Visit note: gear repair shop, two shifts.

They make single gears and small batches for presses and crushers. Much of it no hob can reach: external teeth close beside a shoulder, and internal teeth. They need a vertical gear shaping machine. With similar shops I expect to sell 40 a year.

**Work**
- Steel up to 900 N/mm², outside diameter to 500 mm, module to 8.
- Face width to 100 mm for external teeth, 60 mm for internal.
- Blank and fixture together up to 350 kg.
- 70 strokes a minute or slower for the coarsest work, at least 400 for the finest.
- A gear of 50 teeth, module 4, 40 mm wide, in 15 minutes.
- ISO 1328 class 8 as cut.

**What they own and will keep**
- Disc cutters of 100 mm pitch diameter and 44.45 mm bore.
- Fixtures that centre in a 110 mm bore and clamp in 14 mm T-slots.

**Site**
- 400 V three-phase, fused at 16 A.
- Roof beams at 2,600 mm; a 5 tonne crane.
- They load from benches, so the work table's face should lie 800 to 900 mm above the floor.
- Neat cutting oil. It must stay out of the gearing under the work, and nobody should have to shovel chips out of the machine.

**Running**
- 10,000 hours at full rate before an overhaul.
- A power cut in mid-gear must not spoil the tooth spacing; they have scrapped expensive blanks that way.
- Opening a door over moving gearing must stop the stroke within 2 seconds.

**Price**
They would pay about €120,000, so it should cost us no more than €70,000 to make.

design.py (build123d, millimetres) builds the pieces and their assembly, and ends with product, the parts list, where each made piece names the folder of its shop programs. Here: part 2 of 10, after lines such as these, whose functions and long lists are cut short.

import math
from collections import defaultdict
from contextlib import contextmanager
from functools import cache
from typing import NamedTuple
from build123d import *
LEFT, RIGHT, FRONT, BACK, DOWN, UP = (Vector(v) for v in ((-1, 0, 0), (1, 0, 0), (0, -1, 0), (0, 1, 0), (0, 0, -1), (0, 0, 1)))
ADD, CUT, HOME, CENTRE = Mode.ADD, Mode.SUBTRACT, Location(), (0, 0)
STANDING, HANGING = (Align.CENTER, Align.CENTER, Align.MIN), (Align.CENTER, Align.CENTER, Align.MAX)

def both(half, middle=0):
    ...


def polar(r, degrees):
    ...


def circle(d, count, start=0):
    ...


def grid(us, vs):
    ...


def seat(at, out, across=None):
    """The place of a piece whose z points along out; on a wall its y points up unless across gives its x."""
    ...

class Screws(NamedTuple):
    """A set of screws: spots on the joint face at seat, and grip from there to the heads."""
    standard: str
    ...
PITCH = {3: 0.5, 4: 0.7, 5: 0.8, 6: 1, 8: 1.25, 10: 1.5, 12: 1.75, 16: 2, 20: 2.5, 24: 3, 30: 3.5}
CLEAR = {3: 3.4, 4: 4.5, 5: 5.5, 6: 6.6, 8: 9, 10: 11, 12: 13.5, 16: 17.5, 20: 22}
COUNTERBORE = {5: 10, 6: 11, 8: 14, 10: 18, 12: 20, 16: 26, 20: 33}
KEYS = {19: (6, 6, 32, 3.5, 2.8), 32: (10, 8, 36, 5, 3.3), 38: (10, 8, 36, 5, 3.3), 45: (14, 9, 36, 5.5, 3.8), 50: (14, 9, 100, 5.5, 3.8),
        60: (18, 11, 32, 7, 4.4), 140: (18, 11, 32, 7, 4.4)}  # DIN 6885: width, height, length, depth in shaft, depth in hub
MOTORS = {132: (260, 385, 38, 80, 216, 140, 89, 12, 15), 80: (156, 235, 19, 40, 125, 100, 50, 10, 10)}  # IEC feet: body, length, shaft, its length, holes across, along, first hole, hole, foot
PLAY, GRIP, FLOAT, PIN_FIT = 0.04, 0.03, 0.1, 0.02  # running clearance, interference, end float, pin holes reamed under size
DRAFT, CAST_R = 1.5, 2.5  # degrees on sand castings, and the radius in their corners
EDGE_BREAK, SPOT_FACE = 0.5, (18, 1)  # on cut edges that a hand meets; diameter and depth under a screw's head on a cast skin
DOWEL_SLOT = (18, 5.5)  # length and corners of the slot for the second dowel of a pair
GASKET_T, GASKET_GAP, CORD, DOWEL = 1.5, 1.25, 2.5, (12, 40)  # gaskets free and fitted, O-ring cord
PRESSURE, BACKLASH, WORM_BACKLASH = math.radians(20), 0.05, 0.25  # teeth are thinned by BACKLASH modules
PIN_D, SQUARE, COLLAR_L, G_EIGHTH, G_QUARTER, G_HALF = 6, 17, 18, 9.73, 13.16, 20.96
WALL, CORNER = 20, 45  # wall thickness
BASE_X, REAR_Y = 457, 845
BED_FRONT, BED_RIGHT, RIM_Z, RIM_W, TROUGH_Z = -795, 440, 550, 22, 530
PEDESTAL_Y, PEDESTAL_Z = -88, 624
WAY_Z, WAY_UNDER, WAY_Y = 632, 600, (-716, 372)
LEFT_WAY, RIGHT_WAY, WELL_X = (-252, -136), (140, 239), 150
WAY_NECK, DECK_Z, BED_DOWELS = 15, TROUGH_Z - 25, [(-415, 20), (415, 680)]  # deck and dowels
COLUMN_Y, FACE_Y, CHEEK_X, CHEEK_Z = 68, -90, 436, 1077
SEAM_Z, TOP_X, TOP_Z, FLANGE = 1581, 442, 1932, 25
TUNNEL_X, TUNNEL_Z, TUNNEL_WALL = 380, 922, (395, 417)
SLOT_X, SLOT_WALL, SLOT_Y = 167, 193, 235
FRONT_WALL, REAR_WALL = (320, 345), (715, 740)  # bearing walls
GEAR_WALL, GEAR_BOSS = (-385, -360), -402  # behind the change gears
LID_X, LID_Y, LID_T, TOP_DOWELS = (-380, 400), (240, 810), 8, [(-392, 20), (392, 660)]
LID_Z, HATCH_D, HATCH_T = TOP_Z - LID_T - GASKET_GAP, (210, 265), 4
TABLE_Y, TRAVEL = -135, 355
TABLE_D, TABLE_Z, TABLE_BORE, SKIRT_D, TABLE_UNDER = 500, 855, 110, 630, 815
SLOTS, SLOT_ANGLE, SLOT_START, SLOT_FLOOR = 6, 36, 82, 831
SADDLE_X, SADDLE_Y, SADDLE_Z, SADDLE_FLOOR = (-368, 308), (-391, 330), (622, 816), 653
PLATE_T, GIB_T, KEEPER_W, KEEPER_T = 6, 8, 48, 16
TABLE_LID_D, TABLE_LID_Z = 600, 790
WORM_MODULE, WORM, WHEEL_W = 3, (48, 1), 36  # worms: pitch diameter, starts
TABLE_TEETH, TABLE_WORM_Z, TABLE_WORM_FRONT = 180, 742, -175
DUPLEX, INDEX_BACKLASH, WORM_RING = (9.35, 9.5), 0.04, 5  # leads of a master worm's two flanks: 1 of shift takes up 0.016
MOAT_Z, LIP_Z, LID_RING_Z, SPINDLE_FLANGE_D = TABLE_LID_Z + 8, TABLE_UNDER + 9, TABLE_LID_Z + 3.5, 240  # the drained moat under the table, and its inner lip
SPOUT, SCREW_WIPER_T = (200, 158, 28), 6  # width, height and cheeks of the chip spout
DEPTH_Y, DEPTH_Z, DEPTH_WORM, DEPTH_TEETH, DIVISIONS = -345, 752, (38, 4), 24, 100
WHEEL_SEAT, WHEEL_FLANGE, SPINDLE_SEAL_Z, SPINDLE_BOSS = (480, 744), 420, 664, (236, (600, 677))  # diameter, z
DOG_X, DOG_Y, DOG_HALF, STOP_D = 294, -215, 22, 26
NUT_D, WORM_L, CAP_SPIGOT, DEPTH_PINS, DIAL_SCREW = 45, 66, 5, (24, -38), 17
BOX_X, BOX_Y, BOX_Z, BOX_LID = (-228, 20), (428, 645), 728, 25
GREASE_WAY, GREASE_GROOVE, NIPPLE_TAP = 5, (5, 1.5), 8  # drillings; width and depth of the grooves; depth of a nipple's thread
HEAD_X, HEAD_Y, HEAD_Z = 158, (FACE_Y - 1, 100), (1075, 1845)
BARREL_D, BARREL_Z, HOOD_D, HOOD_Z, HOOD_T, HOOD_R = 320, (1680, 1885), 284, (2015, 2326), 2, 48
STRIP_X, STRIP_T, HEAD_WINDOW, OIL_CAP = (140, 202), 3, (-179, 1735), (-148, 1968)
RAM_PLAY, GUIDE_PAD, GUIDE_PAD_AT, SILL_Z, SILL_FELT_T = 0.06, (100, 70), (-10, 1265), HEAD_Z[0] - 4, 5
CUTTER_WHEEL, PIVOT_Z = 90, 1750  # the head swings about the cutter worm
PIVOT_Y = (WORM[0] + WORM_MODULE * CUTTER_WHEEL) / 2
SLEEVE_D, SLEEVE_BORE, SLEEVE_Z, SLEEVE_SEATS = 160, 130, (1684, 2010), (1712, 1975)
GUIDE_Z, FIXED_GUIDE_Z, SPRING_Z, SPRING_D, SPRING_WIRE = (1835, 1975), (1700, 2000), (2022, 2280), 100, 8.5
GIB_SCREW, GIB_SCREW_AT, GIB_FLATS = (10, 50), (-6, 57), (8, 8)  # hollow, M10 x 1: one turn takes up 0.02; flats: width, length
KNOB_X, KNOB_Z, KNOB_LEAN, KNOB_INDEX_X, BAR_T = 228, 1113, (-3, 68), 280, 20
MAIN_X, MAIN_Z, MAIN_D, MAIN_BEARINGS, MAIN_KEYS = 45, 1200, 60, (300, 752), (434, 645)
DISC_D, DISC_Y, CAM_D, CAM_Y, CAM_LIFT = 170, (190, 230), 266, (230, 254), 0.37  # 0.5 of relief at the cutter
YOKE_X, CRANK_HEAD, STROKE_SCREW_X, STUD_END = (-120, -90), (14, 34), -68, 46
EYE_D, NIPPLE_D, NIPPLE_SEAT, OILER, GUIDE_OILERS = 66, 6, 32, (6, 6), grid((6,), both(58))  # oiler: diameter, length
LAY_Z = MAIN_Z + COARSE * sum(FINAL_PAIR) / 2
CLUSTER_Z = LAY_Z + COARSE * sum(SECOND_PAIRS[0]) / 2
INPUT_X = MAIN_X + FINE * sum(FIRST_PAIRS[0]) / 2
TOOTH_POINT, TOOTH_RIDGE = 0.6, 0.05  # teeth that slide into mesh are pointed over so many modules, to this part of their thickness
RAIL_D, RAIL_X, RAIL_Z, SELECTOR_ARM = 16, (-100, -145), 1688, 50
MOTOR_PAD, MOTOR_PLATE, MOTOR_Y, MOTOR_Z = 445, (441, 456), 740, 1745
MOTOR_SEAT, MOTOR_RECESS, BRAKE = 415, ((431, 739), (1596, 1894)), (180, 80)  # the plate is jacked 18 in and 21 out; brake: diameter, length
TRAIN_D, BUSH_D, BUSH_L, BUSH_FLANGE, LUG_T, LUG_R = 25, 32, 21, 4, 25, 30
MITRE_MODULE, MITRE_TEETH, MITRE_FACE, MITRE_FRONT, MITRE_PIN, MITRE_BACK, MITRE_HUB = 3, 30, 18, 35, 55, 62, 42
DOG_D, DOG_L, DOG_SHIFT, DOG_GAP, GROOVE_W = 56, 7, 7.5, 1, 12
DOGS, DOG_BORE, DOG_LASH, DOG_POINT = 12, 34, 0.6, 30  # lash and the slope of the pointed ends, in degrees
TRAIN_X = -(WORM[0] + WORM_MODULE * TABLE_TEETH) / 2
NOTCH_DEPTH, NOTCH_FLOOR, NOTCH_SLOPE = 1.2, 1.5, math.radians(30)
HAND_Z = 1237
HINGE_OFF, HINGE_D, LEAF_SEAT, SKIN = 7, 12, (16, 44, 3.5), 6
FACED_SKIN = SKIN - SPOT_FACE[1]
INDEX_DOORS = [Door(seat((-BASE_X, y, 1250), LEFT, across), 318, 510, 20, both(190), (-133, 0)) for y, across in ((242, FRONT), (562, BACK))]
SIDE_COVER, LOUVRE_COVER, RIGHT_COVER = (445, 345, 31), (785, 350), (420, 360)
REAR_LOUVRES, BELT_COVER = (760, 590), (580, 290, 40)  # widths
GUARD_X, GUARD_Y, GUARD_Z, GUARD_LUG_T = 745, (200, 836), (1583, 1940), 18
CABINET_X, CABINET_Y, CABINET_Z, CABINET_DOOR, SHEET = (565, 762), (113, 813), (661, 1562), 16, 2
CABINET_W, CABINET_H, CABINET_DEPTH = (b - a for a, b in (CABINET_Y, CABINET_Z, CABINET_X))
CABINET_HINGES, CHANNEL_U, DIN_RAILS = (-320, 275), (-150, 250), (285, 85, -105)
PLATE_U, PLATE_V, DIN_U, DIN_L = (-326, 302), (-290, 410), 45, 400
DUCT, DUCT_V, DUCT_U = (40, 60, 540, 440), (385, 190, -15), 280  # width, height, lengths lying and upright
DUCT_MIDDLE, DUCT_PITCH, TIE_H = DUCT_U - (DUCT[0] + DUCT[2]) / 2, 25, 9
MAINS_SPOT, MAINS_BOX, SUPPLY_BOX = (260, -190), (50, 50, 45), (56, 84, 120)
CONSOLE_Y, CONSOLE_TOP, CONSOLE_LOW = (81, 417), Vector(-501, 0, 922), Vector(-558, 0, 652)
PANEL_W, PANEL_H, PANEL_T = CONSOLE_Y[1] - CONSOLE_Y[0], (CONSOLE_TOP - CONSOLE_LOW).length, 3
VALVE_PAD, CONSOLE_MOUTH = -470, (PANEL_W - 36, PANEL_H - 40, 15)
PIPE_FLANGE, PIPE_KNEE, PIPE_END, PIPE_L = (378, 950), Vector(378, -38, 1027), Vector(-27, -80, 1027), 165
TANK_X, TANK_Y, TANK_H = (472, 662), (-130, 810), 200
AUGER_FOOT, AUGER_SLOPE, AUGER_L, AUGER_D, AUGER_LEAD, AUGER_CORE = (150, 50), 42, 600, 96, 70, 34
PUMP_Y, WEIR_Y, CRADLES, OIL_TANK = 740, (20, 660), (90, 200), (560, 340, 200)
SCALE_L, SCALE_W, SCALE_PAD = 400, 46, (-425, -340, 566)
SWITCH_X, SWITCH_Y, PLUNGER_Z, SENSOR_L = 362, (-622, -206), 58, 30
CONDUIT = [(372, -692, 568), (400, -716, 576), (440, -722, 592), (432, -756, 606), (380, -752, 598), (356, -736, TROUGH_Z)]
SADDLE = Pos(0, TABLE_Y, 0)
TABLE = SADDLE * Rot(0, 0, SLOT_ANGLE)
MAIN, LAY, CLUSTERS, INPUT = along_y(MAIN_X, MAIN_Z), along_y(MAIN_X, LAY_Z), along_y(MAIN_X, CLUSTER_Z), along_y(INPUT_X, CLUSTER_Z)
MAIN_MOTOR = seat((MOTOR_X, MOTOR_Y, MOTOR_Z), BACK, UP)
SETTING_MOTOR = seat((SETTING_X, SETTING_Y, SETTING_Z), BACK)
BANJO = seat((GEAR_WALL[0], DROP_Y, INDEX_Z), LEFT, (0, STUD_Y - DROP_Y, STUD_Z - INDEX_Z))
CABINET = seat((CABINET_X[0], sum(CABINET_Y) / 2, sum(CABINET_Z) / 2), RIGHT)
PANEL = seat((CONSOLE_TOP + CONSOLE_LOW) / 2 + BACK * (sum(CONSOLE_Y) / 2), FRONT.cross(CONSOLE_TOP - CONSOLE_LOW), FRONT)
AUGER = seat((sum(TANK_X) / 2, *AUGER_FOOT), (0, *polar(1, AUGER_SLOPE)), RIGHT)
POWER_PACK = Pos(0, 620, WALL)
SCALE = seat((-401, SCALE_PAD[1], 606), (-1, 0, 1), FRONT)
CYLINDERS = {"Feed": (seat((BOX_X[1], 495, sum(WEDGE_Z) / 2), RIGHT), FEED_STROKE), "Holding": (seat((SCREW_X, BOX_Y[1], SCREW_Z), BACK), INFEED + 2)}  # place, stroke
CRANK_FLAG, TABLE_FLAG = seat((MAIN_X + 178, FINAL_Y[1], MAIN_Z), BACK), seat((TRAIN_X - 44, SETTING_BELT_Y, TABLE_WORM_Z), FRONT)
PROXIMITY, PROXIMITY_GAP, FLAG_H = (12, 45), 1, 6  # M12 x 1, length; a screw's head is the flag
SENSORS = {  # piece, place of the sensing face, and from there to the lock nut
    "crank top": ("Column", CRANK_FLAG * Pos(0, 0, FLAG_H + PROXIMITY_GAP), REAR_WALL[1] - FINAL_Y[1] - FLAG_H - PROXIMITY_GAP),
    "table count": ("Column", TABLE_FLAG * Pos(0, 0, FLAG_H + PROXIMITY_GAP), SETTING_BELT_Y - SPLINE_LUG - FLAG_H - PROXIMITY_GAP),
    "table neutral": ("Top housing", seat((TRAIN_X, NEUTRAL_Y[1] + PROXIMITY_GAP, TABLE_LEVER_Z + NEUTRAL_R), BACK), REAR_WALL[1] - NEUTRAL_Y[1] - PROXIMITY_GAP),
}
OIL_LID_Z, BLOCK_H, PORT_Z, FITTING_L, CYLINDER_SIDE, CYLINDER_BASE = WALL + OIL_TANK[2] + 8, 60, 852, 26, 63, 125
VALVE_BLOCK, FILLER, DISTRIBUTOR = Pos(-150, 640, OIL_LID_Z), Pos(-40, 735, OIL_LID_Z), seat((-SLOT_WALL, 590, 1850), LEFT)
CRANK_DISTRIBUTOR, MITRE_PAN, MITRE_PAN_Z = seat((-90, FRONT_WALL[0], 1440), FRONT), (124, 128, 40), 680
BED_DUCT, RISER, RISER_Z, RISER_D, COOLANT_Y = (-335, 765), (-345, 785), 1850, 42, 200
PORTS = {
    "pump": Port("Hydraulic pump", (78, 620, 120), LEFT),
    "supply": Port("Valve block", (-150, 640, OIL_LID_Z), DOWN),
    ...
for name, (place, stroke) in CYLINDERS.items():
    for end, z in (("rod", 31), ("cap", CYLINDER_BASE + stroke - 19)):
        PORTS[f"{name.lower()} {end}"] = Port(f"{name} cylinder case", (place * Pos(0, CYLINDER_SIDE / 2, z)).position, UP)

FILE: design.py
# ---------------------------------------------------------------- ways of the cables
CABLE_WINDOW, CONSOLE_WINDOW = ((432, 682), (692, 786)), ((219, 329), (760, 820))  # y, z in the column's walls
JUNCTION, JUNCTION_PITCH = (72, 30, 18), 12  # six double terminals, which put the door switches in series
VALVE_LEAD, RIB_HOLE, GUARD_NOTCH, GUARD_LEAD = (530, 822), (340, 450), ((MOTOR_PAD, 515), (245, 335)), (630, 255)
RAPID_LEAD, NEUTRAL_RISER, LEAD_HOLE_D = (617, 808), (-60, 765), 20
CABINET_GLANDS = {  # cable: thread, place on the outside
    **{name: (d, CABINET * Pos(-13 + 53 * k, v) * Rot(180, 0, 0)) for v, row in (
        (-352, (("valve", 12), ("console", 25), ("doors", 12), ("lamp socket", 12), ("mains", 20))),
        (-394, (("setting motor", 16), ("frame earth", 12), ("front limit", 12), ("rear limit", 12), ("hydraulic pump", 16))))
       for k, (name, d) in enumerate(row)},
    **{name: (12, CABINET * Pos(u, -373) * Rot(180, 0, 0)) for name, u in (
        ("rapid", -40), ("table count", 12), ("infeed position", 70), ("crank top", 122), ("table neutral", 174))},
    **{name: (d, CABINET * Pos(u, 428) * Rot(180, 0, 0)) for name, d, u in (("lamp transformer", 16, -198), ("main motor", 20, -155))},
    **{name: (16, seat((705, y, CABINET_Z[0]), DOWN)) for name, y in (("auger motor", 560), ("coolant pump", 600))},
}
FRAME_GLANDS = {  # cable, piece: thread, place
    **{(name, "Column"): (12, seat((x, REAR_WALL[1], z), BACK))
       for name, x, z in (("head door", -305, 1520), ("front index door", -340, 1520), ("rear index door", -340, 1050), ("lamp socket", 345, 1300))},
    ("front limit", "Bed"): (25, Pos(CONDUIT[-1])), ("rear limit", "Bed"): (12, Pos(372, -390, TROUGH_Z)),
    ("lamp transformer", "Motor guard"): (16, Pos(*GUARD_LEAD, GUARD_Z[1])), ("head door", "Head"): (12, seat((-114, HEAD_Y[1], 1500), BACK)),
}
EARTH_LUGS = 2  # ring terminals under the nut of an earth stud, in mm
EARTH_STUDS = {"Cabinet": CABINET * Pos(-250, -380, SHEET), "Cabinet door": CABINET * Pos(-250, -300, CABINET_DEPTH + 1 + CABINET_DOOR - SHEET) * Rot(180, 0, 0)}

# ---------------------------------------------------------------- screws
CAP, SUNK, PAN, BOLT, GRUB = "ISO4762", "ISO10642", "ISO7045", "ISO4017", "ISO4026"


def corners(size, inset):
    return grid(both(size[0] / 2 - inset), both(size[1] / 2 - inset))


def feet(frame, size, d, length):
    across, along, first, _, foot = MOTORS[size][4:]
    return Screws(BOLT, d, length, frame * seat((0, -size, 0), BACK, RIGHT), grid(both(across / 2), (first, first + along)), foot)


def cap_screws(at, out):
    return Screws(CAP, 6, 20, seat(at, out), circle(84, 4, 45), 10)


def window_screws(place, size):
    return Screws(SUNK, 5, 16, place, grid((*both(size[0] / 2 - 12), 0), both(size[1] / 2 - 9)), 8)


def label_screws(at, out, across=None):
    return Screws(PAN, 3, 6, seat(at, out, across), grid(both(14), (0,)), 1)


COLUMN_SCREWS = Screws(CAP, 20, 60, Pos(0, 0, PEDESTAL_Z), grid(both(412), (-58, 580, 770)), 30)
FOOT_SEATS = [(x, y) for x, y in COLUMN_SCREWS.spots if y < 0]
TOP_SCREWS = Screws(CAP, 16, 45, Pos(0, 0, SEAM_Z), [*grid(both(392), (-35, 775)), (392, 400), (-392, 690)], FLANGE)
LID_SCREWS = Screws(SUNK, 8, 20, Pos(sum(LID_X) / 2, sum(LID_Y) / 2, LID_Z), grid(both(376), (-265, 0, 265)), GASKET_GAP + LID_T)
BOX_SCREWS = Screws(CAP, 12, 140, Pos(0, 0, PEDESTAL_Z), [*grid((-214, -120, -20), (446,)), *grid((-214, -103, 2), (580,))], BOX_Z + BOX_LID - 13 - PEDESTAL_Z)
CYLINDER_SCREWS = [Screws(CAP, 10, 30, place, grid(both(43.5), both(20.5)), 12) for place, _ in CYLINDERS.values()]  # ISO 6020-2 flange
SETTING_FEET, MAIN_FEET = feet(SETTING_MOTOR, 80, 8, 25), feet(MAIN_MOTOR, 132, 10, 35)
MOTOR_STUDS = Screws("ROD", 16, 105, seat((MOTOR_SEAT, sum(MOTOR_RECESS[0]) / 2, MOTOR_Z), RIGHT), grid(both(125), both(120)), 81)
KEEPER_SCREWS = [Screws(BOLT, 10, 35, SADDLE * seat((x, sum(SADDLE_Y) / 2, WAY_UNDER - PLAY), DOWN, across), grid((0,), (-320, -160, 0, 160, 320)), KEEPER_T)
                 for x, across in ((LEFT_WAY[0] - 21, RIGHT), (RIGHT_WAY[1] + 23, LEFT))]
GIB_SCREWS_Y = (-270, -110, 50, 210)
DOG_SCREWS = Screws(CAP, 8, 50, SADDLE * seat((DOG_X, DOG_Y, SADDLE_Z[0]), DOWN), grid((0,), both(12)), 40)
TABLE_LID_SCREWS = Screws(SUNK, 8, 20, SADDLE * Pos(0, 0, TABLE_LID_Z), circle(577, 8, 22.5), MOAT_Z - TABLE_LID_Z)
TABLE_SCREWS = Screws(CAP, 8, 20, TABLE * Pos(0, 0, TABLE_UNDER), circle(210, SLOTS), 7.5)
RIM_SCREWS = Screws(SUNK, 6, 16, SADDLE * Pos(0, 0, SADDLE_Z[1]), circle(626, 4, 45), 5)
PLATE_SCREWS = Screws(SUNK, 6, 16, SADDLE * seat((0, SADDLE_Y[0], 0), FRONT), [(-333, 805), (-18, 805), (296, 805), (298, 672), (-335, 637)], PLATE_T)
WIPER_SCREWS = [Screws(PAN, 5, 25, SADDLE * seat((sum(way) / 2, SADDLE_Y[0], WAY_Z), FRONT), grid((-38, 0, 38), (13,)), PLATE_T + 8) for way in (LEFT_WAY, RIGHT_WAY)]
APRON_SCREWS = Screws(PAN, 5, 25, SADDLE * seat((2, SADDLE_Y[0], 646), FRONT), grid((-94, 0, 94), (0,)), PLATE_T + 6)
REAR_WIPER_SCREWS = [Screws(PAN, 5, 25, SADDLE * seat((sum(way) / 2, SADDLE_Y[1], WAY_Z), BACK), WIPER_SCREWS[0].spots, 8) for way in (LEFT_WAY, RIGHT_WAY)]
SPOUT_SCREWS = Screws(PAN, 5, 12, SADDLE * seat((0, SADDLE_Y[1], MOAT_Z - SPOUT[1] / 2), BACK), grid(both(60), both(45)), SHEET)
SADDLE_WINDOW, HEAD_FRAME = (160, 91), (127, 72)
SADDLE_WINDOW_SCREWS = window_screws(SADDLE * seat((SADDLE_X[0], 8, 740), LEFT), SADDLE_WINDOW)
HEAD_WINDOW_SCREWS = window_screws(seat((0, *HEAD_WINDOW), FRONT), HEAD_FRAME)
POINTER_SCREWS = Screws(PAN, 4, 10, SADDLE * seat((SADDLE_X[0], -158, 655), LEFT), grid(both(11), (0,)), 2)
INDEX_RING_SCREWS = Screws(SUNK, 5, 16, SADDLE * seat((SADDLE_X[0], DEPTH_Y, DEPTH_Z), LEFT), circle(58, 3, 30), 8)
WORM_CAPS = [cap_screws((TRAIN_X, TABLE_Y + y, TABLE_WORM_Z), out) for y, out in ((TABLE_WORM_FRONT, FRONT), (SADDLE_Y[1], BACK))]
LAY_CAPS, CLUSTER_CAPS, INPUT_CAPS = ([cap_screws((x, FRONT_WALL[0], z), FRONT), cap_screws((x, REAR_WALL[1], z), BACK)]
                                      for x, z in ((MAIN_X, LAY_Z), (MAIN_X, CLUSTER_Z), (INPUT_X, CLUSTER_Z)))
DISC_SCREWS = Screws(CAP, 12, 65, MAIN * seat((0, 0, CAM_Y[1]), DOWN), grid(both(30), both(40)), 50)
YOKE_SCREWS = Screws(CAP, 12, 35, seat((sum(YOKE_X) / 2, HEAD_Y[1], MAIN_Z), BACK), grid(both(30), (-40, 15)), 18)
BAR_SCREWS = Screws(CAP, 12, 35, seat((0, HEAD_Y[1], KNOB_Z), BACK), grid((-138, -100, 100, 138), (0,)), BAR_T)
CRANK_FLAG_SCREW, TABLE_FLAG_SCREW = (Screws(CAP, 6, 16, place, [CENTRE], 0) for place in (CRANK_FLAG, TABLE_FLAG))
DRIP_SCREWS = Screws(SUNK, 8, 20, seat((0, 0, HEAD_Z[0]), DOWN), grid(both(120), (-35, 60)), 6)
PAD_SCREWS = [Screws(PAN, 5, 12, seat((out.X * HEAD_X, *GUIDE_PAD_AT), out), grid(both(30), (0,)), 4) for out in (LEFT, RIGHT)]
STRIP_SCREWS = [Screws(PAN, 5, 12, seat((x, HEAD_Y[0], 0), FRONT), grid((0,), range(1090, 1815, 181)), STRIP_T) for x in both(148)]
WHEEL_SCREWS = Screws(CAP, 10, 30, Pos(0, 0, PIVOT_Z + WHEEL_W / 2), circle(198, 6), 15)
GUIDE_SCREWS = Screws(CAP, 10, 25, seat((-SLEEVE_BORE / 2 + 1, 0, 0), LEFT), grid((0,), (1803, 1895, 1945)), 12)
HOUSING_SCREWS = Screws(CAP, 6, 20, Pos(0, 0, BARREL_Z[1]), circle(306, 4, 45), 9)
SEAT_SCREWS = Screws(CAP, 6, 20, Pos(0, 0, SLEEVE_Z[1]), circle(145, 4, 45), SPRING_Z[0] - SLEEVE_Z[1])
GIB_LOCK_SCREW = Screws(CAP, 5, 70, Pos(*GIB_SCREW_AT, FIXED_GUIDE_Z[1]), [CENTRE], GIB_SCREW[1])
HOOD_SCREWS = [Screws(PAN, 5, 12, seat((*polar(HOOD_D / 2 - 3, a), HOOD_Z[0] + 12), (*polar(1, a), 0)), [CENTRE], 3) for a in (-90, 30, 150)]
OIL_CAP_SCREWS = Screws(SUNK, 4, 12, seat((0, *OIL_CAP), FRONT), circle(48, 4, -90), 5)
TRUNNION_SCREWS = [Screws(CAP, 8, 20, seat((out.X * SLOT_WALL, PIVOT_Y, PIVOT_Z), out), circle(102, 4, 45), 8) for out in (LEFT, RIGHT)]
BANJO_SCREW = Screws(CAP, 12, 35, BANJO, [(245, 0)], 16)
HAND_SCREWS = Screws(CAP, 6, 20, seat((TRAIN_X, FACE_Y, HAND_Z), FRONT), circle(78, 3, 90), 8)
JACK_HOLES = grid(both(39), (0,))  # M6, for drawing the hand flange off
HATCH_SCREWS = Screws(CAP, 6, 16, seat((-200, REAR_WALL[1], 1330), BACK), circle(240, 4, 45), GASKET_GAP + HATCH_T)
CRANK_HATCH_SCREWS = Screws(CAP, 6, 16, seat((GEAR_WALL[0], 169, 1350), LEFT), grid(both(40), both(106)), GASKET_GAP + HATCH_T)
MAIN_CAP_SCREWS = Screws(CAP, 6, 20, seat((MAIN_X, MAIN_BEARINGS[1], MAIN_Z), BACK), circle(126, 4, 45), 10)
MITRE_PAN_SCREWS = Screws(PAN, 5, 12, seat((TRAIN_X, TUNNEL_WALL[1], MITRE_PAN_Z + 31), BACK), grid(both(48), (0,)), SHEET)
NAME_PLATES = {"Name plate": (1457, 84), "Type plate": (1510, 20)}  # z of the middle, height
NAME_SCREWS, TYPE_SCREWS = (Screws(PAN, 3, 6, seat((-308, FACE_Y, z), FRONT), grid(both(57), rows), 1) for (z, _), rows in zip(NAME_PLATES.values(), (both(36), (0,))))
COLUMN_LABELS = [*(label_screws((x, FACE_Y, z), FRONT) for x, z in ((-228, 1199), (244, 1199), (321, 1111))),
                 *(label_screws((-BASE_X, y, 1532), LEFT, UP) for y in (675, 788))]
DOOR_LABELS = [label_screws((-BASE_X - INDEX_DOORS[1].depth, 675, z), LEFT) for z in (1426, 1448)]
HEAD_LABEL = label_screws((-103, HEAD_Y[0], 1105), FRONT)
HEAD_PLUG = Screws(SUNK, 8, 20, seat((-109, HEAD_Y[0] + 6, 1198), FRONT), [CENTRE], 6)  # a flush screw under the door
TOP_LABELS = [label_screws((x, y, z), LEFT, across)
              for x, y, z, across in ((-BASE_X, 685, 1820, None), (-BASE_X, 641, 1820, None), (-BASE_X, 665, 1685, UP), (-TOP_X, 788, 1762, UP))]
SOCKET_SCREWS = Screws(PAN, 4, 10, seat((374, FACE_Y, 1355), FRONT), grid((0,), both(42)), 4)
INLET_SCREWS = Screws(PAN, 5, 12, seat((-BASE_X, 780, 1050), LEFT), grid((0,), both(92)), 4)
PIPE_SCREWS = Screws(CAP, 6, 16, seat((PIPE_FLANGE[0], COLUMN_Y, PIPE_FLANGE[1]), FRONT), circle(52, 3, 180), 4)
SIDE_SCREWS = Screws(CAP, 8, 35, seat((-BASE_X, -283, 315), LEFT), corners(SIDE_COVER, 16), SIDE_COVER[2] - 9)
LOUVRE_SCREWS = Screws(CAP, 8, 20, seat((-BASE_X, 342, 297), LEFT), corners(LOUVRE_COVER, 13), FACED_SKIN)
REAR_LOUVRE_SCREWS = Screws(CAP, 8, 20, seat((0, REAR_Y, 305), BACK), corners(REAR_LOUVRES, 13), FACED_SKIN)
RIGHT_SCREWS = Screws(PAN, 5, 12, seat((BED_RIGHT, -310, 285), RIGHT), corners(RIGHT_COVER, 12), 3)
BELT_COVER_SCREWS = Screws(CAP, 8, 50, seat((60, REAR_Y, 1750), BACK), corners(BELT_COVER, 16), BELT_COVER[2] - 9)
GUARD_SCREWS = [Screws(CAP, 8, 20, seat((MOTOR_PAD, GUARD_Y[0] - 14, 1750), RIGHT), grid((0,), (-120, 0, 120)), FACED_SKIN),
                Screws(CAP, 8, 20, seat((MOTOR_PAD + 12, GUARD_Y[1] - SKIN, 1750), BACK), grid((0,), both(125)), FACED_SKIN)]
LAMP_SCREWS = Screws(PAN, 5, 12, Pos(630, 345, GUARD_Z[1]), grid(both(38), both(36)), 2)
CONSOLE_SCREWS = Screws(CAP, 8, 20, seat((-BASE_X, sum(CONSOLE_Y) / 2, 790), LEFT), grid(both(125), both(90)), FACED_SKIN)
PANEL_SCREWS = Screws(PAN, 5, 12, PANEL, corners((PANEL_W, PANEL_H), 12), PANEL_T)
THROTTLE_SCREWS = Screws(CAP, 8, 70, seat((VALVE_PAD, 635, 840), LEFT), grid(both(38), both(38)), 56)
VALVE_SCREWS = Screws(CAP, 8, 35, seat((VALVE_PAD, 509, 840), LEFT), grid(both(38), both(38)), 20)
CHANNEL_SCREWS = Screws(BOLT, 10, 20, CABINET * Pos(0, 0, BASE_X - CABINET_X[0]), grid(CHANNEL_U, (-340, 0, 340)), 5)
CABINET_SCREWS = Screws(BOLT, 8, 25, CABINET, grid(CHANNEL_U, (-270, 348)), 14)
DIN_SCREWS = [Screws(PAN, 4, 10, CABINET * Pos(DIN_U, v, CABINET_SCREWS.grip), grid(both(DIN_L / 2 - 7), (0,)), 1) for v in DIN_RAILS]
SUPPLY_SCREWS = Screws(PAN, 5, 12, CABINET * Pos(-225, -125, CABINET_SCREWS.grip), LAMP_SCREWS.spots, 2)
DUCT_SCREWS = [Screws(PAN, 4, 10, CABINET * Pos(DUCT_MIDDLE, v, CABINET_SCREWS.grip), grid(both(200), (0,)), 2) for v in DUCT_V]
RISER_DUCT_SCREWS = DUCT_SCREWS[0]._replace(seat=CABINET * Pos(DUCT_U, (DUCT_V[0] + DUCT_V[-1]) / 2, CABINET_SCREWS.grip) * Rot(0, 0, 90))
CONTROLLER_SCREWS = Screws(PAN, 4, 10, CABINET * Pos(-222, DIN_RAILS[1], CABINET_SCREWS.grip), grid((0,), both(52)), 3)
EARTH_BAR_SCREWS = Screws(PAN, 5, 12, CABINET * Pos(-215, -235, CABINET_SCREWS.grip), grid(both(66), (0,)), 3)
MAINS_SCREWS = Screws(PAN, 4, 10, CABINET * Pos(*MAINS_SPOT, CABINET_SCREWS.grip), grid(both(MAINS_BOX[0] / 2 + 7), (0,)), 3)
EARTH_SCREW = Screws(CAP, 6, 16, seat((280, REAR_WALL[1], 965), BACK), [CENTRE], 1.6)

JUNCTION_SCREWS = Screws(PAN, 4, 10, seat((-140, REAR_WALL[1], 1505), BACK, RIGHT), grid(both(44), (0,)), 3)
TIE_SCREWS = {  # the face that tie mounts stand on: its piece, and their places
    "rear wall": ("Column", Screws(PAN, 4, 10, seat((0, REAR_WALL[1], 0), BACK), [*grid((200, -35, -270), (1010,)), (-200, 1520), (-150, 1305)], 3)),
    "rear wall upright": ("Column", Screws(PAN, 4, 10, seat((0, REAR_WALL[1], 0), BACK, UP),
                                           [(1130, -350), (1340, -350), (1090, 350), (1440, 300), (1170, -330), (1430, -330), (1410, -50)], 3)),
    "right wall": ("Column", Screws(PAN, 4, 10, seat((BASE_X, 0, 0), RIGHT), grid((660, 380), (675,)), 3)),
    "plate": ("Mounting plate", Screws(PAN, 4, 10, CABINET * Pos(0, 0, CABINET_SCREWS.grip) * Rot(0, 0, 90), [(v, u) for u in (292, 314) for v in (-40, 290)], 3)),
    "tunnel wall": ("Column", Screws(PAN, 4, 10, seat((0, TUNNEL_WALL[1], 0), BACK), [*grid((240, -70, -230), (812,)), *grid((200, -120), (890,)),
                                                                                    *grid((120, 245), (870,))], 3)),
    "sole": ("Column", Screws(PAN, 4, 10, seat((-TUNNEL_X, BED_DUCT[1], PEDESTAL_Z + 15), RIGHT, UP), grid((0,), both(10)), 3)),
    "left wall": ("Column", Screws(PAN, 4, 10, seat((WALL - BASE_X, 695, 812), RIGHT), [CENTRE], 3)),
    "gear wall": ("Column", Screws(PAN, 4, 10, seat((GEAR_WALL[1], 630, 0), RIGHT), grid((0,), (1035, 1492)), 3)),
    "belt bay": ("Top housing", Screws(PAN, 4, 10, seat((WALL - TOP_X, 775, 1725), RIGHT, UP), [CENTRE], 3)),
    "gearbox": ("Top housing", Screws(PAN, 4, 10, seat((-290, REAR_WALL[0], 1835), FRONT), [CENTRE], 3)),
    "belt bay wall": ("Top housing", Screws(PAN, 4, 10, seat((-170, REAR_WALL[1], 1650), BACK), [CENTRE], 3)),
    "slot wall": ("Top housing", Screws(PAN, 4, 10, seat((-SLOT_WALL, 0, 1850), LEFT), grid((-400, -225), (0,)), 3)),
    "slot wall upright": ("Top housing", Screws(PAN, 4, 10, seat((-SLOT_WALL, 560, 1650), LEFT, UP), [CENTRE], 3)),
    "deck": ("Bed", Screws(PAN, 4, 10, seat((RIB_HOLE[0], 0, DECK_Z), DOWN, BACK), grid((-250, 40), (0,)), 3)),
}
TANK_SCREWS = Screws(BOLT, 10, 20, seat((TANK_X[0], 0, 175), RIGHT), grid((-40, 560), (0,)), 2 * SHEET)
PUMP_SCREWS = Screws(CAP, 8, 20, Pos(sum(TANK_X) / 2, PUMP_Y, TANK_H + 6), circle(140, 4, 45), 10)
AUGER_SCREWS = Screws(CAP, 8, 20, AUGER * Pos(0, 0, AUGER_L + 10), circle(130, 4, 45), 8)
HYDRAULIC_SCREWS = Screws(BOLT, 10, 20, POWER_PACK * Pos(120, 0, OIL_TANK[2] + 8), circle(165, 4, 45), 12)  # IEC 80 B5
BLOCK_SCREWS = Screws(CAP, 8, 70, VALVE_BLOCK, grid(both(52), both(32)), BLOCK_H)
DISTRIBUTOR_SCREWS = Screws(CAP, 5, 40, DISTRIBUTOR, grid(both(20), (-15,)), 30)
CRANK_DISTRIBUTOR_SCREWS = DISTRIBUTOR_SCREWS._replace(seat=CRANK_DISTRIBUTOR)
TANK_LID_SCREWS = Screws(CAP, 6, 16, POWER_PACK * Pos(0, 0, OIL_TANK[2] - GASKET_GAP),
                         [*grid((-269, -90, 90, 269), both(159)), *grid(both(269), (0,))], GASKET_GAP + 8)
RIM_WHEEL_SCREWS = Screws(CAP, 10, 25, SADDLE * Pos(0, 0, WHEEL_SEAT[1]), circle(452, 8, 22.5), 8)
SPINDLE_COVER_SCREWS = Screws(CAP, 6, 16, SADDLE * seat((0, 0, SPINDLE_BOSS[1][0]), DOWN), circle(208, 4, 45), 3)
OIL_TANK_SCREWS = Screws(BOLT, 10, 20, POWER_PACK * Pos(0, OIL_TANK[1] / 2 + 32, 0), grid(both(200), (0,)), 5)
SCALE_FOOT_SCREWS = Screws(CAP, 6, 20, Pos(*SCALE_PAD), grid((-10,), both(80)), 8)
SCALE_SCREWS = Screws(PAN, 4, 10, SCALE, grid(both(55), (-8,)), 3)
SWITCH_SCREWS = [Screws(CAP, 5, 70, Pos(SWITCH_X, y, TROUGH_Z), [(-22, -30), (22, 30)], 60) for y in SWITCH_Y]


def hinge_screws(*doors):
    return [Screws(SUNK, 4, 12, door.seat * Pos(door.width / 2, v), grid((-8,), both(14)), 3) for door in doors for v in door.hinges]


# ---------------------------------------------------------------- features that the pieces share

def plane_of(axis, at):
    """The plane across an axis; its two coordinates are the other axes in the order x, y, z."""
    return {"x": Plane.YZ.offset(at), "y": Plane.XZ.offset(-at), "z": Plane.XY.offset(at)}[axis]


def pull(sketch, axis, span, mode):
    way = {"x": RIGHT, "y": BACK, "z": UP}[axis]
    extrude(plane_of(axis, min(span)) * sketch, amount=max(span) - min(span), dir=way, mode=mode)


def block(x, y, z, r=0, axis="z", mode=ADD):
    """A block between limits, with radius r on the edges along the axis."""
    span, u, v = {"x": (x, y, z), "y": (y, x, z), "z": (z, x, y)}[axis]
    with BuildSketch() as s:
        with Locations((sum(u) / 2, sum(v) / 2)):
            if r:
                RectangleRounded(abs(u[1] - u[0]), abs(v[1] - v[0]), r)
            else:
                Rectangle(abs(u[1] - u[0]), abs(v[1] - v[0]))
    pull(s.sketch, axis, span, mode)


def pocket(x, y, z, r=0, axis="z"):
    block(x, y, z, r, axis, CUT)


def boss(axis, at, d, span, mode=ADD):
    """Rounds of diameter d along the axis, at one place or a list of places."""
    with BuildSketch() as s:
        with Locations(*(at if isinstance(at, list) else [at])):
            Circle(d / 2)
    pull(s.sketch, axis, span, mode)


def bore(axis, at, d, span):
    boss(axis, at, d, span, CUT)


def outline(corners):
    """A face from corners (u, v) or (u, v, radius)."""
    points = [c[:2] for c in corners]
    if sum(a[0] * b[1] - b[0] * a[1] for a, b in zip(points, points[1:] + points[:1])) < 0:
        points.reverse()
    with BuildSketch() as s:
        Polygon(*points, align=None)
        for u, v, r in (c for c in corners if len(c) > 2):
            fillet(s.vertices().sort_by_distance((u, v, 0))[0], r)
    return s.sketch


def prism(axis, corners, span, mode=ADD):
    pull(outline(corners), axis, span, mode)


def turned(corners, mode=ADD):
    """A body of revolution about z from corners (radius, z)."""
    revolve(Plane.XZ * outline(corners), Axis.Z, mode=mode)


def stepped(start, steps, hole=0, lead=1):
    """A turned piece along z: each step is (diameter, z at its end); both ends have a lead-in."""
    rim, z = [], start
    for d, end in steps:
        rim += [(d / 2, z), (d / 2, end)]
        z = end
    if lead:
        (first, _), (last, _) = rim[0], rim[-1]
        rim = [(first - lead, start), (first, start + lead), *rim[1:-1], (last, z - lead), (last - lead, z)]
    turned([(hole / 2, start), *rim, (hole / 2, z)])


def hexagon(flats, span, mode=ADD, turn=0):
    with BuildSketch() as s:
        RegularPolygon(flats / 2, 6, major_radius=False, rotation=turn)
    pull(s.sketch, "z", span, mode)


def clearance(screws, frame=None, sunk=0):
    """Clearance holes for a set of screws in a piece that lies at frame (their seat, if left out)."""
    d, grip = screws.d, screws.grip
    with Locations(*screws.on(screws.seat if frame is None else frame)):
        Cylinder(CLEAR[d] / 2, grip, align=STANDING, mode=CUT)
        with Locations((0, 0, grip)):
            if screws.standard == "ISO10642":
                Cone(d / 2, 1.12 * d, 0.62 * d, align=HANGING, mode=CUT)
            if sunk:
                Cylinder(COUNTERBORE[d] / 2, sunk, align=STANDING, mode=CUT)


def spot_faces(screws, frame):
    """Clearance holes in a cast skin, each with a cut seat for its screw's head."""
    clearance(screws, frame)
    with Locations(*screws.on(frame)), Locations((0, 0, screws.grip)):
        Cylinder(SPOT_FACE[0] / 2, SPOT_FACE[1], align=STANDING, mode=CUT)


def dowel_slot(spots):
    """The corners of a slot round the second of two dowels, which points at the first."""
    (first, second), (length, r) = map(Vector, spots), DOWEL_SLOT
    along = (second - first).normalized()
    half, side = along * length / 2, UP.cross(along) * (DOWEL[0] + PLAY) / 2
    return [(at.X, at.Y, r) for at in (second - half - side, second + half - side, second + half + side, second - half + side)]


def dowel_seats(spots, span):
    """A reamed hole sets the casting's place, and a slot its direction, whatever the distance between the dowels."""
    bore("z", spots[0], DOWEL[0] + PIN_FIT, span)
    prism("z", dowel_slot(spots), span, CUT)


def bevel_section(at, first, second):
    """The corners of the cut that breaks an edge between faces that look along first and second."""
    return [Vector(at) + first * u + second * v for u, v in ((1, 1), (1, -1 - EDGE_BREAK), (-1 - EDGE_BREAK, 1))]


def bevels(edges):
    add([Solid.extrude(Face(Wire.make_polygon(bevel_section(start, *faces))), Vector(end) - start) for (start, end), *faces in edges], mode=CUT)


def break_rim(part, end=-1):
    """Breaks the edges round a piece's highest faces, or round its lowest."""
    chamfer([edge for face in part.faces().group_by(Axis.Z)[end] for edge in face.outer_wire().edges() if edge.length > 2 * SHEET], EDGE_BREAK)


def tapped(*sets, frame=HOME, through=0):
    """Tapped holes, two pitches deeper than the screws' tips or through a plate, in a piece that lies at frame."""
    holes = [Solid.make_cylinder(s.d / 2, through or s.length - s.grip + 2 * PITCH[s.d], Plane(place * Rot(180, 0, 0)))
             for s in sets for place in s.on(frame)]
    add(holes, mode=CUT)


def cable_ways(name, wall):
    """The tapped holes of a casting's glands and tie mounts."""
    for (_, piece), (d, place) in FRAME_GLANDS.items():
        if piece == name:
            with Locations(place):
                Cylinder(d / 2, wall, align=HANGING, mode=CUT)
    for piece, screws in TIE_SCREWS.values():
        if piece == name:
            tapped(screws)


def drafted(sketch, start, end, mode=ADD):
    """A sketch drawn out along z, narrowing toward its end as a sand pattern does."""
    way = UP if end > start else DOWN
    for face in sketch.faces():
        extrude(Pos(0, 0, start) * (face if end > start else -face), amount=abs(end - start), dir=way, taper=DRAFT, mode=mode)


def web(sketch, axis, span, draw):
    """A sketch drawn out along an axis of the parting plane; its two faces lean in along draw, to both sides, and leave the sand."""
    reach, third = 300, next(a for a in "xyz" if a not in (axis, draw))
    (low, high), lean = span, reach * math.tan(math.radians(DRAFT))
    lozenge = [(low, 0), (low + lean, -reach), (high - lean, -reach), (high, 0), (high - lean, reach), (low + lean, reach)]
    with BuildPart(mode=Mode.PRIVATE) as p:
        pull(sketch, axis, span, ADD)
        prism(third, [corner[::1 if axis < draw else -1] for corner in lozenge], both(reach), Mode.INTERSECT)
    return p.part


def blend(part, member, where=lambda edge: True):
    """Adds a member to a casting, with a fillet in the corners where the two meet."""
    add(member)
    fillet([edge for edge in part.edges(Select.NEW) if edge.length > CAST_R and where(edge) and in_corner(part.part, edge)], CAST_R)


def in_corner(solid, edge):
    """Whether an edge lies in a sharp inside corner."""
    first, second = (face.normal_at(edge @ 0.5) for face in solid.faces() if edge in face.edges())
    return first.dot(second) < 0.8 and solid.is_inside(edge @ 0.5 + (first - second) * FLOAT)


def disc(d):
    with BuildSketch() as s:
        Circle(d / 2)
    return s.sketch


def notch(z):
    """The section of a groove round a rail, for a detent's ball."""
    floor, flare = RAIL_D / 2 - NOTCH_DEPTH, NOTCH_FLOOR / 2 + 2 / math.tan(NOTCH_SLOPE)
    return [(floor + 2, z - flare), (floor, z - NOTCH_FLOOR / 2), (floor, z + NOTCH_FLOOR / 2), (floor + 2, z + flare)]


def sensor_holes(name):
    for piece, face, wall in SENSORS.values():
        if piece == name:
            with Locations(face * Pos(0, 0, wall)):
                Cylinder(PROXIMITY[0] / 2, wall + PROXIMITY_GAP, align=HANGING, mode=CUT)


def cast_bosses(spots, d, start, end):
    with BuildSketch() as s:
        with Locations(*spots):
            Circle(d / 2)
    drafted(s.sketch, start, end)


def rounded(width, height, r):
    with BuildSketch() as s:
        RectangleRounded(width, height, r)
    return s.sketch


def ring_groove(d, z):
    """Groove for an O-ring that runs in a bore of d."""
    turned([(r, z + side * 0.66 * CORD) for r, side in ((d / 2 + 1, -1), (d / 2 - 2, -1), (d / 2 - 2, 1), (d / 2 + 1, 1))], CUT)


def key_seat(d, middle, length=None):
    """Closed seat for a parallel key, DIN 6885, on the +x side of a shaft along z."""
    width, _, usual, depth, _ = KEYS[d]
    with BuildSketch() as s:
        with Locations((0, middle)):
            SlotOverall(length or usual, width, rotation=90)
    pull(s.sketch, "x", (d / 2 - depth, d / 2 + 1), CUT)


def keyed_bore(d, span, play=0):
    width, *_, depth = KEYS[d]
    bore("z", CENTRE, d + play, span)
    pocket((0, d / 2 + depth + play), both((width + play) / 2), span)


def splines(size, span, mode=ADD, phase=0):
    """Straight splines, ISO 14: size is (count, minor diameter, major diameter, width). A shaft is centred on its minor diameter."""
    minor, major, width = (v - play * (mode == ADD) for v, play in zip(size[1:], (PLAY, 0.4, 0.12)))
    with BuildSketch() as s:
        with PolarLocations(0, size[0] // 2, phase, 180):
            Rectangle(major + 2, width)
        Circle(major / 2, mode=Mode.INTERSECT)
        Circle(minor / 2)
    pull(s.sketch, "z", span, mode)


def transverse(m, helix):
    """Module and pressure angle in the plane of a wheel with slanted teeth."""
    return m / math.cos(helix), math.atan(math.tan(PRESSURE) / math.cos(helix))


def half_tooth(m, teeth, radius, pressure=PRESSURE):
    """Half the angle, in radians, that an involute tooth takes at a radius."""
    base = m * teeth / 2 * math.cos(pressure)
    roll = math.acos(min(base / radius, 1))
    return (math.pi / 2 - BACKLASH) / teeth + math.tan(pressure) - pressure - math.tan(roll) + roll


def toothed(teeth, flank):
    """A gear's section with a tooth on +x; flank is three or four (radius, half angle) from root to tip."""
    edges = []
    for k in range(teeth):
        mid, step = 2 * math.pi * k / teeth, 2 * math.pi / teeth
        rise, fall = ([polar(r, math.degrees(mid + side * a)) for r, a in flank] for side in (-1, 1))
        edges += [Edge.make_line(*rise[:2])] * (len(flank) - 3) + [Edge.make_three_point_arc(*rise[-3:])]
        edges += [Edge.make_three_point_arc(rise[-1], polar(flank[-1][0], math.degrees(mid)), fall[-1])]
        edges += [Edge.make_three_point_arc(*fall[:-4:-1])] + [Edge.make_line(fall[1], fall[0])] * (len(flank) - 3)
        edges += [Edge.make_line(fall[0], polar(flank[0][0], math.degrees(mid + step - flank[0][1])))]
    return Face(Wire(edges))


@cache
def gear_section(m, teeth, helix=0, thickness=1):
    module, pressure = transverse(m, helix)
    pitch = module * teeth / 2
    root, base = pitch - 1.25 * m, pitch * math.cos(pressure)
    radii = [root, base, pitch, pitch + m] if base > root + 0.3 else [root, pitch, pitch + m]
    fillet_angle = 0.07 * m / root if base > root + m / 2 and not helix else 0  # the hob's tip widens a small pinion's teeth at the root
    return toothed(teeth, [(r, thickness * (half_tooth(module, teeth, r, pressure) + fillet_angle * (r == root))) for r in radii])


def spur(m, teeth, span):
    pull(gear_section(m, teeth), "z", span, ADD)


def sliding_spur(m, teeth, square, pointed, phase=0):
    """Spur teeth from z = square to z = pointed, where each ends in a ridge that turns its mate into mesh."""
    shoulder = pointed - math.copysign(TOOTH_POINT * m, pointed - square)
    full, ridge = (Pos(0, 0, z) * Rot(0, 0, phase) * gear_section(m, teeth, thickness=part) for z, part in ((shoulder, 1), (pointed, TOOTH_RIDGE)))
    lengths = Solid.extrude(full, (0, 0, square - shoulder)), Solid.make_loft([full.outer_wire(), ridge.outer_wire()], ruled=True)
    add(Solid(Shell([face for length in lengths for face in length.faces() if abs(face.center().Z - shoulder) > 0.01])))


def wheel_teeth(teeth, width, worm, helix=0):
    """Right-hand teeth of a worm wheel, about z = 0, at the lead angle of its worm (pitch diameter, starts)."""
    twist = math.degrees(2 * width * worm[1] / worm[0] / teeth)
    rim = gear_section(WORM_MODULE, teeth, helix).outer_wire()
    rims = [Pos(0, 0, k * width) * Rot(0, 0, k * twist) * rim for k in ((-0.5, 0, 0.5) if twist > 3 else (-0.5, 0.5))]
    add(Solid.make_loft(rims))


def worm_thread(worm, length, helix=0):
    """A right-hand worm about z = 0 with a gap on +x; worm is (pitch diameter, starts)."""
    m, (d, starts), (module, pressure) = WORM_MODULE, worm, transverse(WORM_MODULE, helix)
    pitch, root, tip = math.pi * module, d / 2 - 1.25 * m, d / 2 + m + 0.5
    low, high = (pitch / 4 + WORM_BACKLASH / 2 + (r - d / 2) * math.tan(pressure) for r in (root, tip))
    gap = Face(Wire.make_polygon([(root, 0, -low), (tip, 0, -high), (tip, 0, high), (root, 0, low)]))
    turn = Solid.sweep(gap, Wire([Edge.make_helix(starts * pitch, starts * pitch, d / 2)]), is_frenet=True)
    Cylinder(d / 2 + m, length, rotation=(0, 0, 40))
    reach = math.ceil(length / 2 / pitch)
    for k in range(-reach - starts, reach + 1):
        add(Pos(0, 0, k * pitch) * turn, mode=CUT)


def duplex_flanks(teeth):
    """Side, lead, angle and half the gap at the pitch line, for each flank of a master worm; both have the base pitch of its wheel."""
    m, flanks = WORM_MODULE, []
    for side, lead in zip((-1, 1), DUPLEX):
        angle = math.acos(math.pi * m * math.cos(PRESSURE) / lead)
        crown = m * teeth / 4 * math.tan(PRESSURE) * (angle - PRESSURE) ** 2
        flanks.append((side, lead, angle, (math.pi * m / 2 - BACKLASH * m + INDEX_BACKLASH) / 2 + crown))
    return flanks


def duplex_thread(teeth):
    """A right-hand master worm about z = 0 with a gap on +x. Its thread thickens toward -z, so a shift toward +z takes up the backlash."""
    r, m = WORM[0] / 2, WORM_MODULE
    Cylinder(r + m, WORM_L, rotation=(0, 0, 40))
    reach = math.ceil(WORM_L / 2 / DUPLEX[0])
    for k in range(-reach - 1, reach):
        rails = [Pos(0, 0, k * lead + side * (half + rise * math.tan(angle))) * Edge.make_helix(lead, lead, r + rise)
                 for side, lead, angle, half in duplex_flanks(teeth) for rise in (m + 0.5, -1.25 * m)[::side]]
        walls = [Face.make_surface_from_curves(a, b) for a, b in zip(rails, rails[1:] + rails[:1])]
        caps = [Face(Wire.make_polygon([rail @ end for rail in rails])) for end in (0, 1)]
        add(Solid(Shell(walls + caps)).fix(), mode=CUT)


def hobbed_flank(teeth, flank, h, radius):
    """The angle from the middle of a gap to its flank, at a radius and a height h on a master wheel: the farthest that the worm's flank sweeps."""
    (side, lead, angle, half), m, r, reach = flank, WORM_MODULE, WORM[0] / 2, []
    centres, rolling, sweep = r + m * teeth / 2, lead * teeth / math.tau, 4 / math.sqrt(teeth)
    for turn in (sweep * k / 400 for k in range(-400, 401)):
        u = centres - radius * math.cos(turn)
        along = lead * math.atan2(h, u) / math.tau + side * (lead / 2 - half + INDEX_BACKLASH / 2 - (math.hypot(u, h) - r) * math.tan(angle))
        reach.append(side * (turn - (radius * math.sin(turn) - along) / rolling))
    return side * max(reach)


def throat(teeth):
    """The rim of a master wheel as turned, about z = 0: it wraps round the worm."""
    m, r = WORM_MODULE, WORM[0] / 2
    with BuildPart(mode=Mode.PRIVATE) as p:
        Cylinder(m * (teeth + 3) / 2, WHEEL_W)
        Torus(r + m * teeth / 2, r - m, mode=CUT)
    return p.part


def throated_teeth(teeth):
    """The teeth of a master wheel, with one on +x, as a hob of the worm's own form cuts them: they touch the worm along lines across the face."""
    m, r, sections = WORM_MODULE, WORM[0] / 2, []
    for h in (k * (WHEEL_W / 2 + 0.5) / 4 for k in range(-4, 5)):
        root, rim = r + m * teeth / 2 - math.sqrt((r + 1.25 * m) ** 2 - h ** 2), m * (teeth + 3.2) / 2
        rise, fall = ([(*polar(radius, 180 / teeth + math.degrees(hobbed_flank(teeth, flank, h, radius))), h) for radius in (root, (root + rim) / 2, rim)]
                      for flank in duplex_flanks(teeth))
        sections.append(Wire([Edge.make_spline(rise, parameters=[0, 1, 2]), Edge.make_line(rise[-1], fall[-1]),
                              Edge.make_spline(fall[::-1], parameters=[0, 1, 2]), Edge.make_line(fall[0], rise[0])]))
    add(throat(teeth))
    with PolarLocations(0, teeth):
        add(Solid.make_loft(sections), mode=CUT)


def mitre_teeth():
    """A straight mitre gear with its apex at the origin, its hub toward +z and a tooth on +x."""
    m, r = MITRE_MODULE, MITRE_MODULE * MITRE_TEETH / 2
    cone, lean = r * math.sqrt(2), m / math.sqrt(2)
    flank = [(r * math.tan(math.pi / 4 + math.atan(h / cone)), math.sqrt(2) * half_tooth(m, 2 * cone / m, cone + h))
             for h in (-1.25 * m, 0, m)]
    small = 1 - MITRE_FACE / cone
    turned([(TRAIN_D / 2, MITRE_FRONT), (2 * r * small - MITRE_FRONT, MITRE_FRONT), ((r + 2 * lean) * small, (r - 2 * lean) * small),
            (r + 2 * lean, r - 2 * lean), (r - 4, r + 4), (MITRE_HUB / 2, r + 4), (MITRE_HUB / 2, MITRE_BACK), (TRAIN_D / 2, MITRE_BACK)])
    ends = [Pos(0, 0, f * r) * toothed(MITRE_TEETH, [(f * radius, a) for radius, a in flank]).outer_wire() for f in (0.5, 1.5)]
    add(Solid.make_loft(ends, ruled=True), mode=Mode.INTERSECT)


def dogs(root, tip, phase, d=DOG_D):
    """A ring of clutch dogs. Each ends in a ridge, so that it finds a gap from any position."""
    half, way = 90 / DOGS - DOG_LASH / 4, math.copysign(1, tip - root)
    eaves = tip - way * DOG_L * math.tan(math.radians(DOG_POINT))
    with BuildSketch() as sector:
        Polygon(CENTRE, polar(d, -half), polar(d, half), align=None)
        Circle(d / 2, mode=Mode.INTERSECT)
        Circle(DOG_BORE / 2, mode=CUT)
    with BuildPart(mode=Mode.PRIVATE) as dog:
        pull(sector.sketch, "z", (root, tip), ADD)
        prism("x", [(-DOG_L, root), (DOG_L, root), (DOG_L, eaves), (0, tip), (-DOG_L, eaves)], (0, d), Mode.INTERSECT)
    with PolarLocations(0, DOGS, phase):
        add(dog.part)


def cross_holes(*holes):
    """Reamed pin holes through a shaft along z: each is (axis, z)."""
    for axis, z in holes:
        bore(axis, (0, z), PIN_D - PIN_FIT, both(60))


def set_hole(d, z, span):
    """Tapped hole for a set screw on the +x side of a hub."""
    bore("x", (0, z), d, span)


def nipple_hole(at, depth):
    """The thread for a grease nipple, and the drilling behind it."""
    with Locations(at):
        Cylinder(NIPPLE_D / 2, NIPPLE_TAP, align=HANGING, mode=CUT)
        Cylinder(GREASE_WAY / 2, depth, align=HANGING, mode=CUT)


def grease_ring(d, z):
    """A groove round a sleeve along z, with a hole to its bore."""
    (low, high), floor = both(GREASE_GROOVE[0] / 2, z), d / 2 - GREASE_GROOVE[1]
    turned([(floor, low), (d, low), (d, high), (floor, high)], CUT)
    bore("y", (0, z), 3, (0, d))


def slot(axis, at, length, width, span, mode=CUT):
    with BuildSketch() as s:
        with Locations(*(at if isinstance(at, list) else [at])):
            SlotOverall(length, width)
    pull(s.sketch, axis, span, mode)


def square_end(span):
    """A square for the crank handle, milled on a shaft along z."""
    with BuildSketch() as s:
        Rectangle(SQUARE, SQUARE)
        Circle(11, mode=Mode.INTERSECT)
    pull(s.sketch, "z", span, ADD)


def ends(part, axis, which):
    """The edges of a piece's first (0) or last (-1) face along an axis."""
    return part.faces().sort_by(axis)[which].outer_wire().edges()


def door_magnets(door):
    return grid((14 - door.width / 2,), both(door.height / 2 - 14))


def switch_holes(depth, *doors):
    """M12 x 1 behind a magnet of each door, for its interlock."""
    with Locations(*(door.seat * Pos(*door_magnets(door)[1]) for door in doors)):
        Cylinder(6, depth, align=HANGING, mode=CUT)


def ports(name, frame=HOME):
    """The G1/4 ports of a piece that lies at frame, each with the drilling behind it."""
    for port in PORTS.values():
        if port.piece == name:
            with Locations(frame.inverse() * seat(port.at, port.out)):
                Cylinder(G_QUARTER / 2, port.thread, align=HANGING, mode=CUT)
                if port.depth:
                    Cylinder(4, port.depth, align=HANGING, mode=CUT)


def pan(width, length, depth, t=SHEET):
    """A sheet tray on z = 0 with four sides bent up at an inside radius of one thickness; its corners are welded."""
    for axis, half, run in (("y", width / 2, length / 2), ("x", length / 2, width / 2)):
        prism(axis, [(-half, depth), (-half, 0, 2 * t), (half, 0, 2 * t), (half, depth), (half - t, depth),
                     (half - t, t, t), (t - half, t, t), (t - half, depth)], both(run - 2 * t))
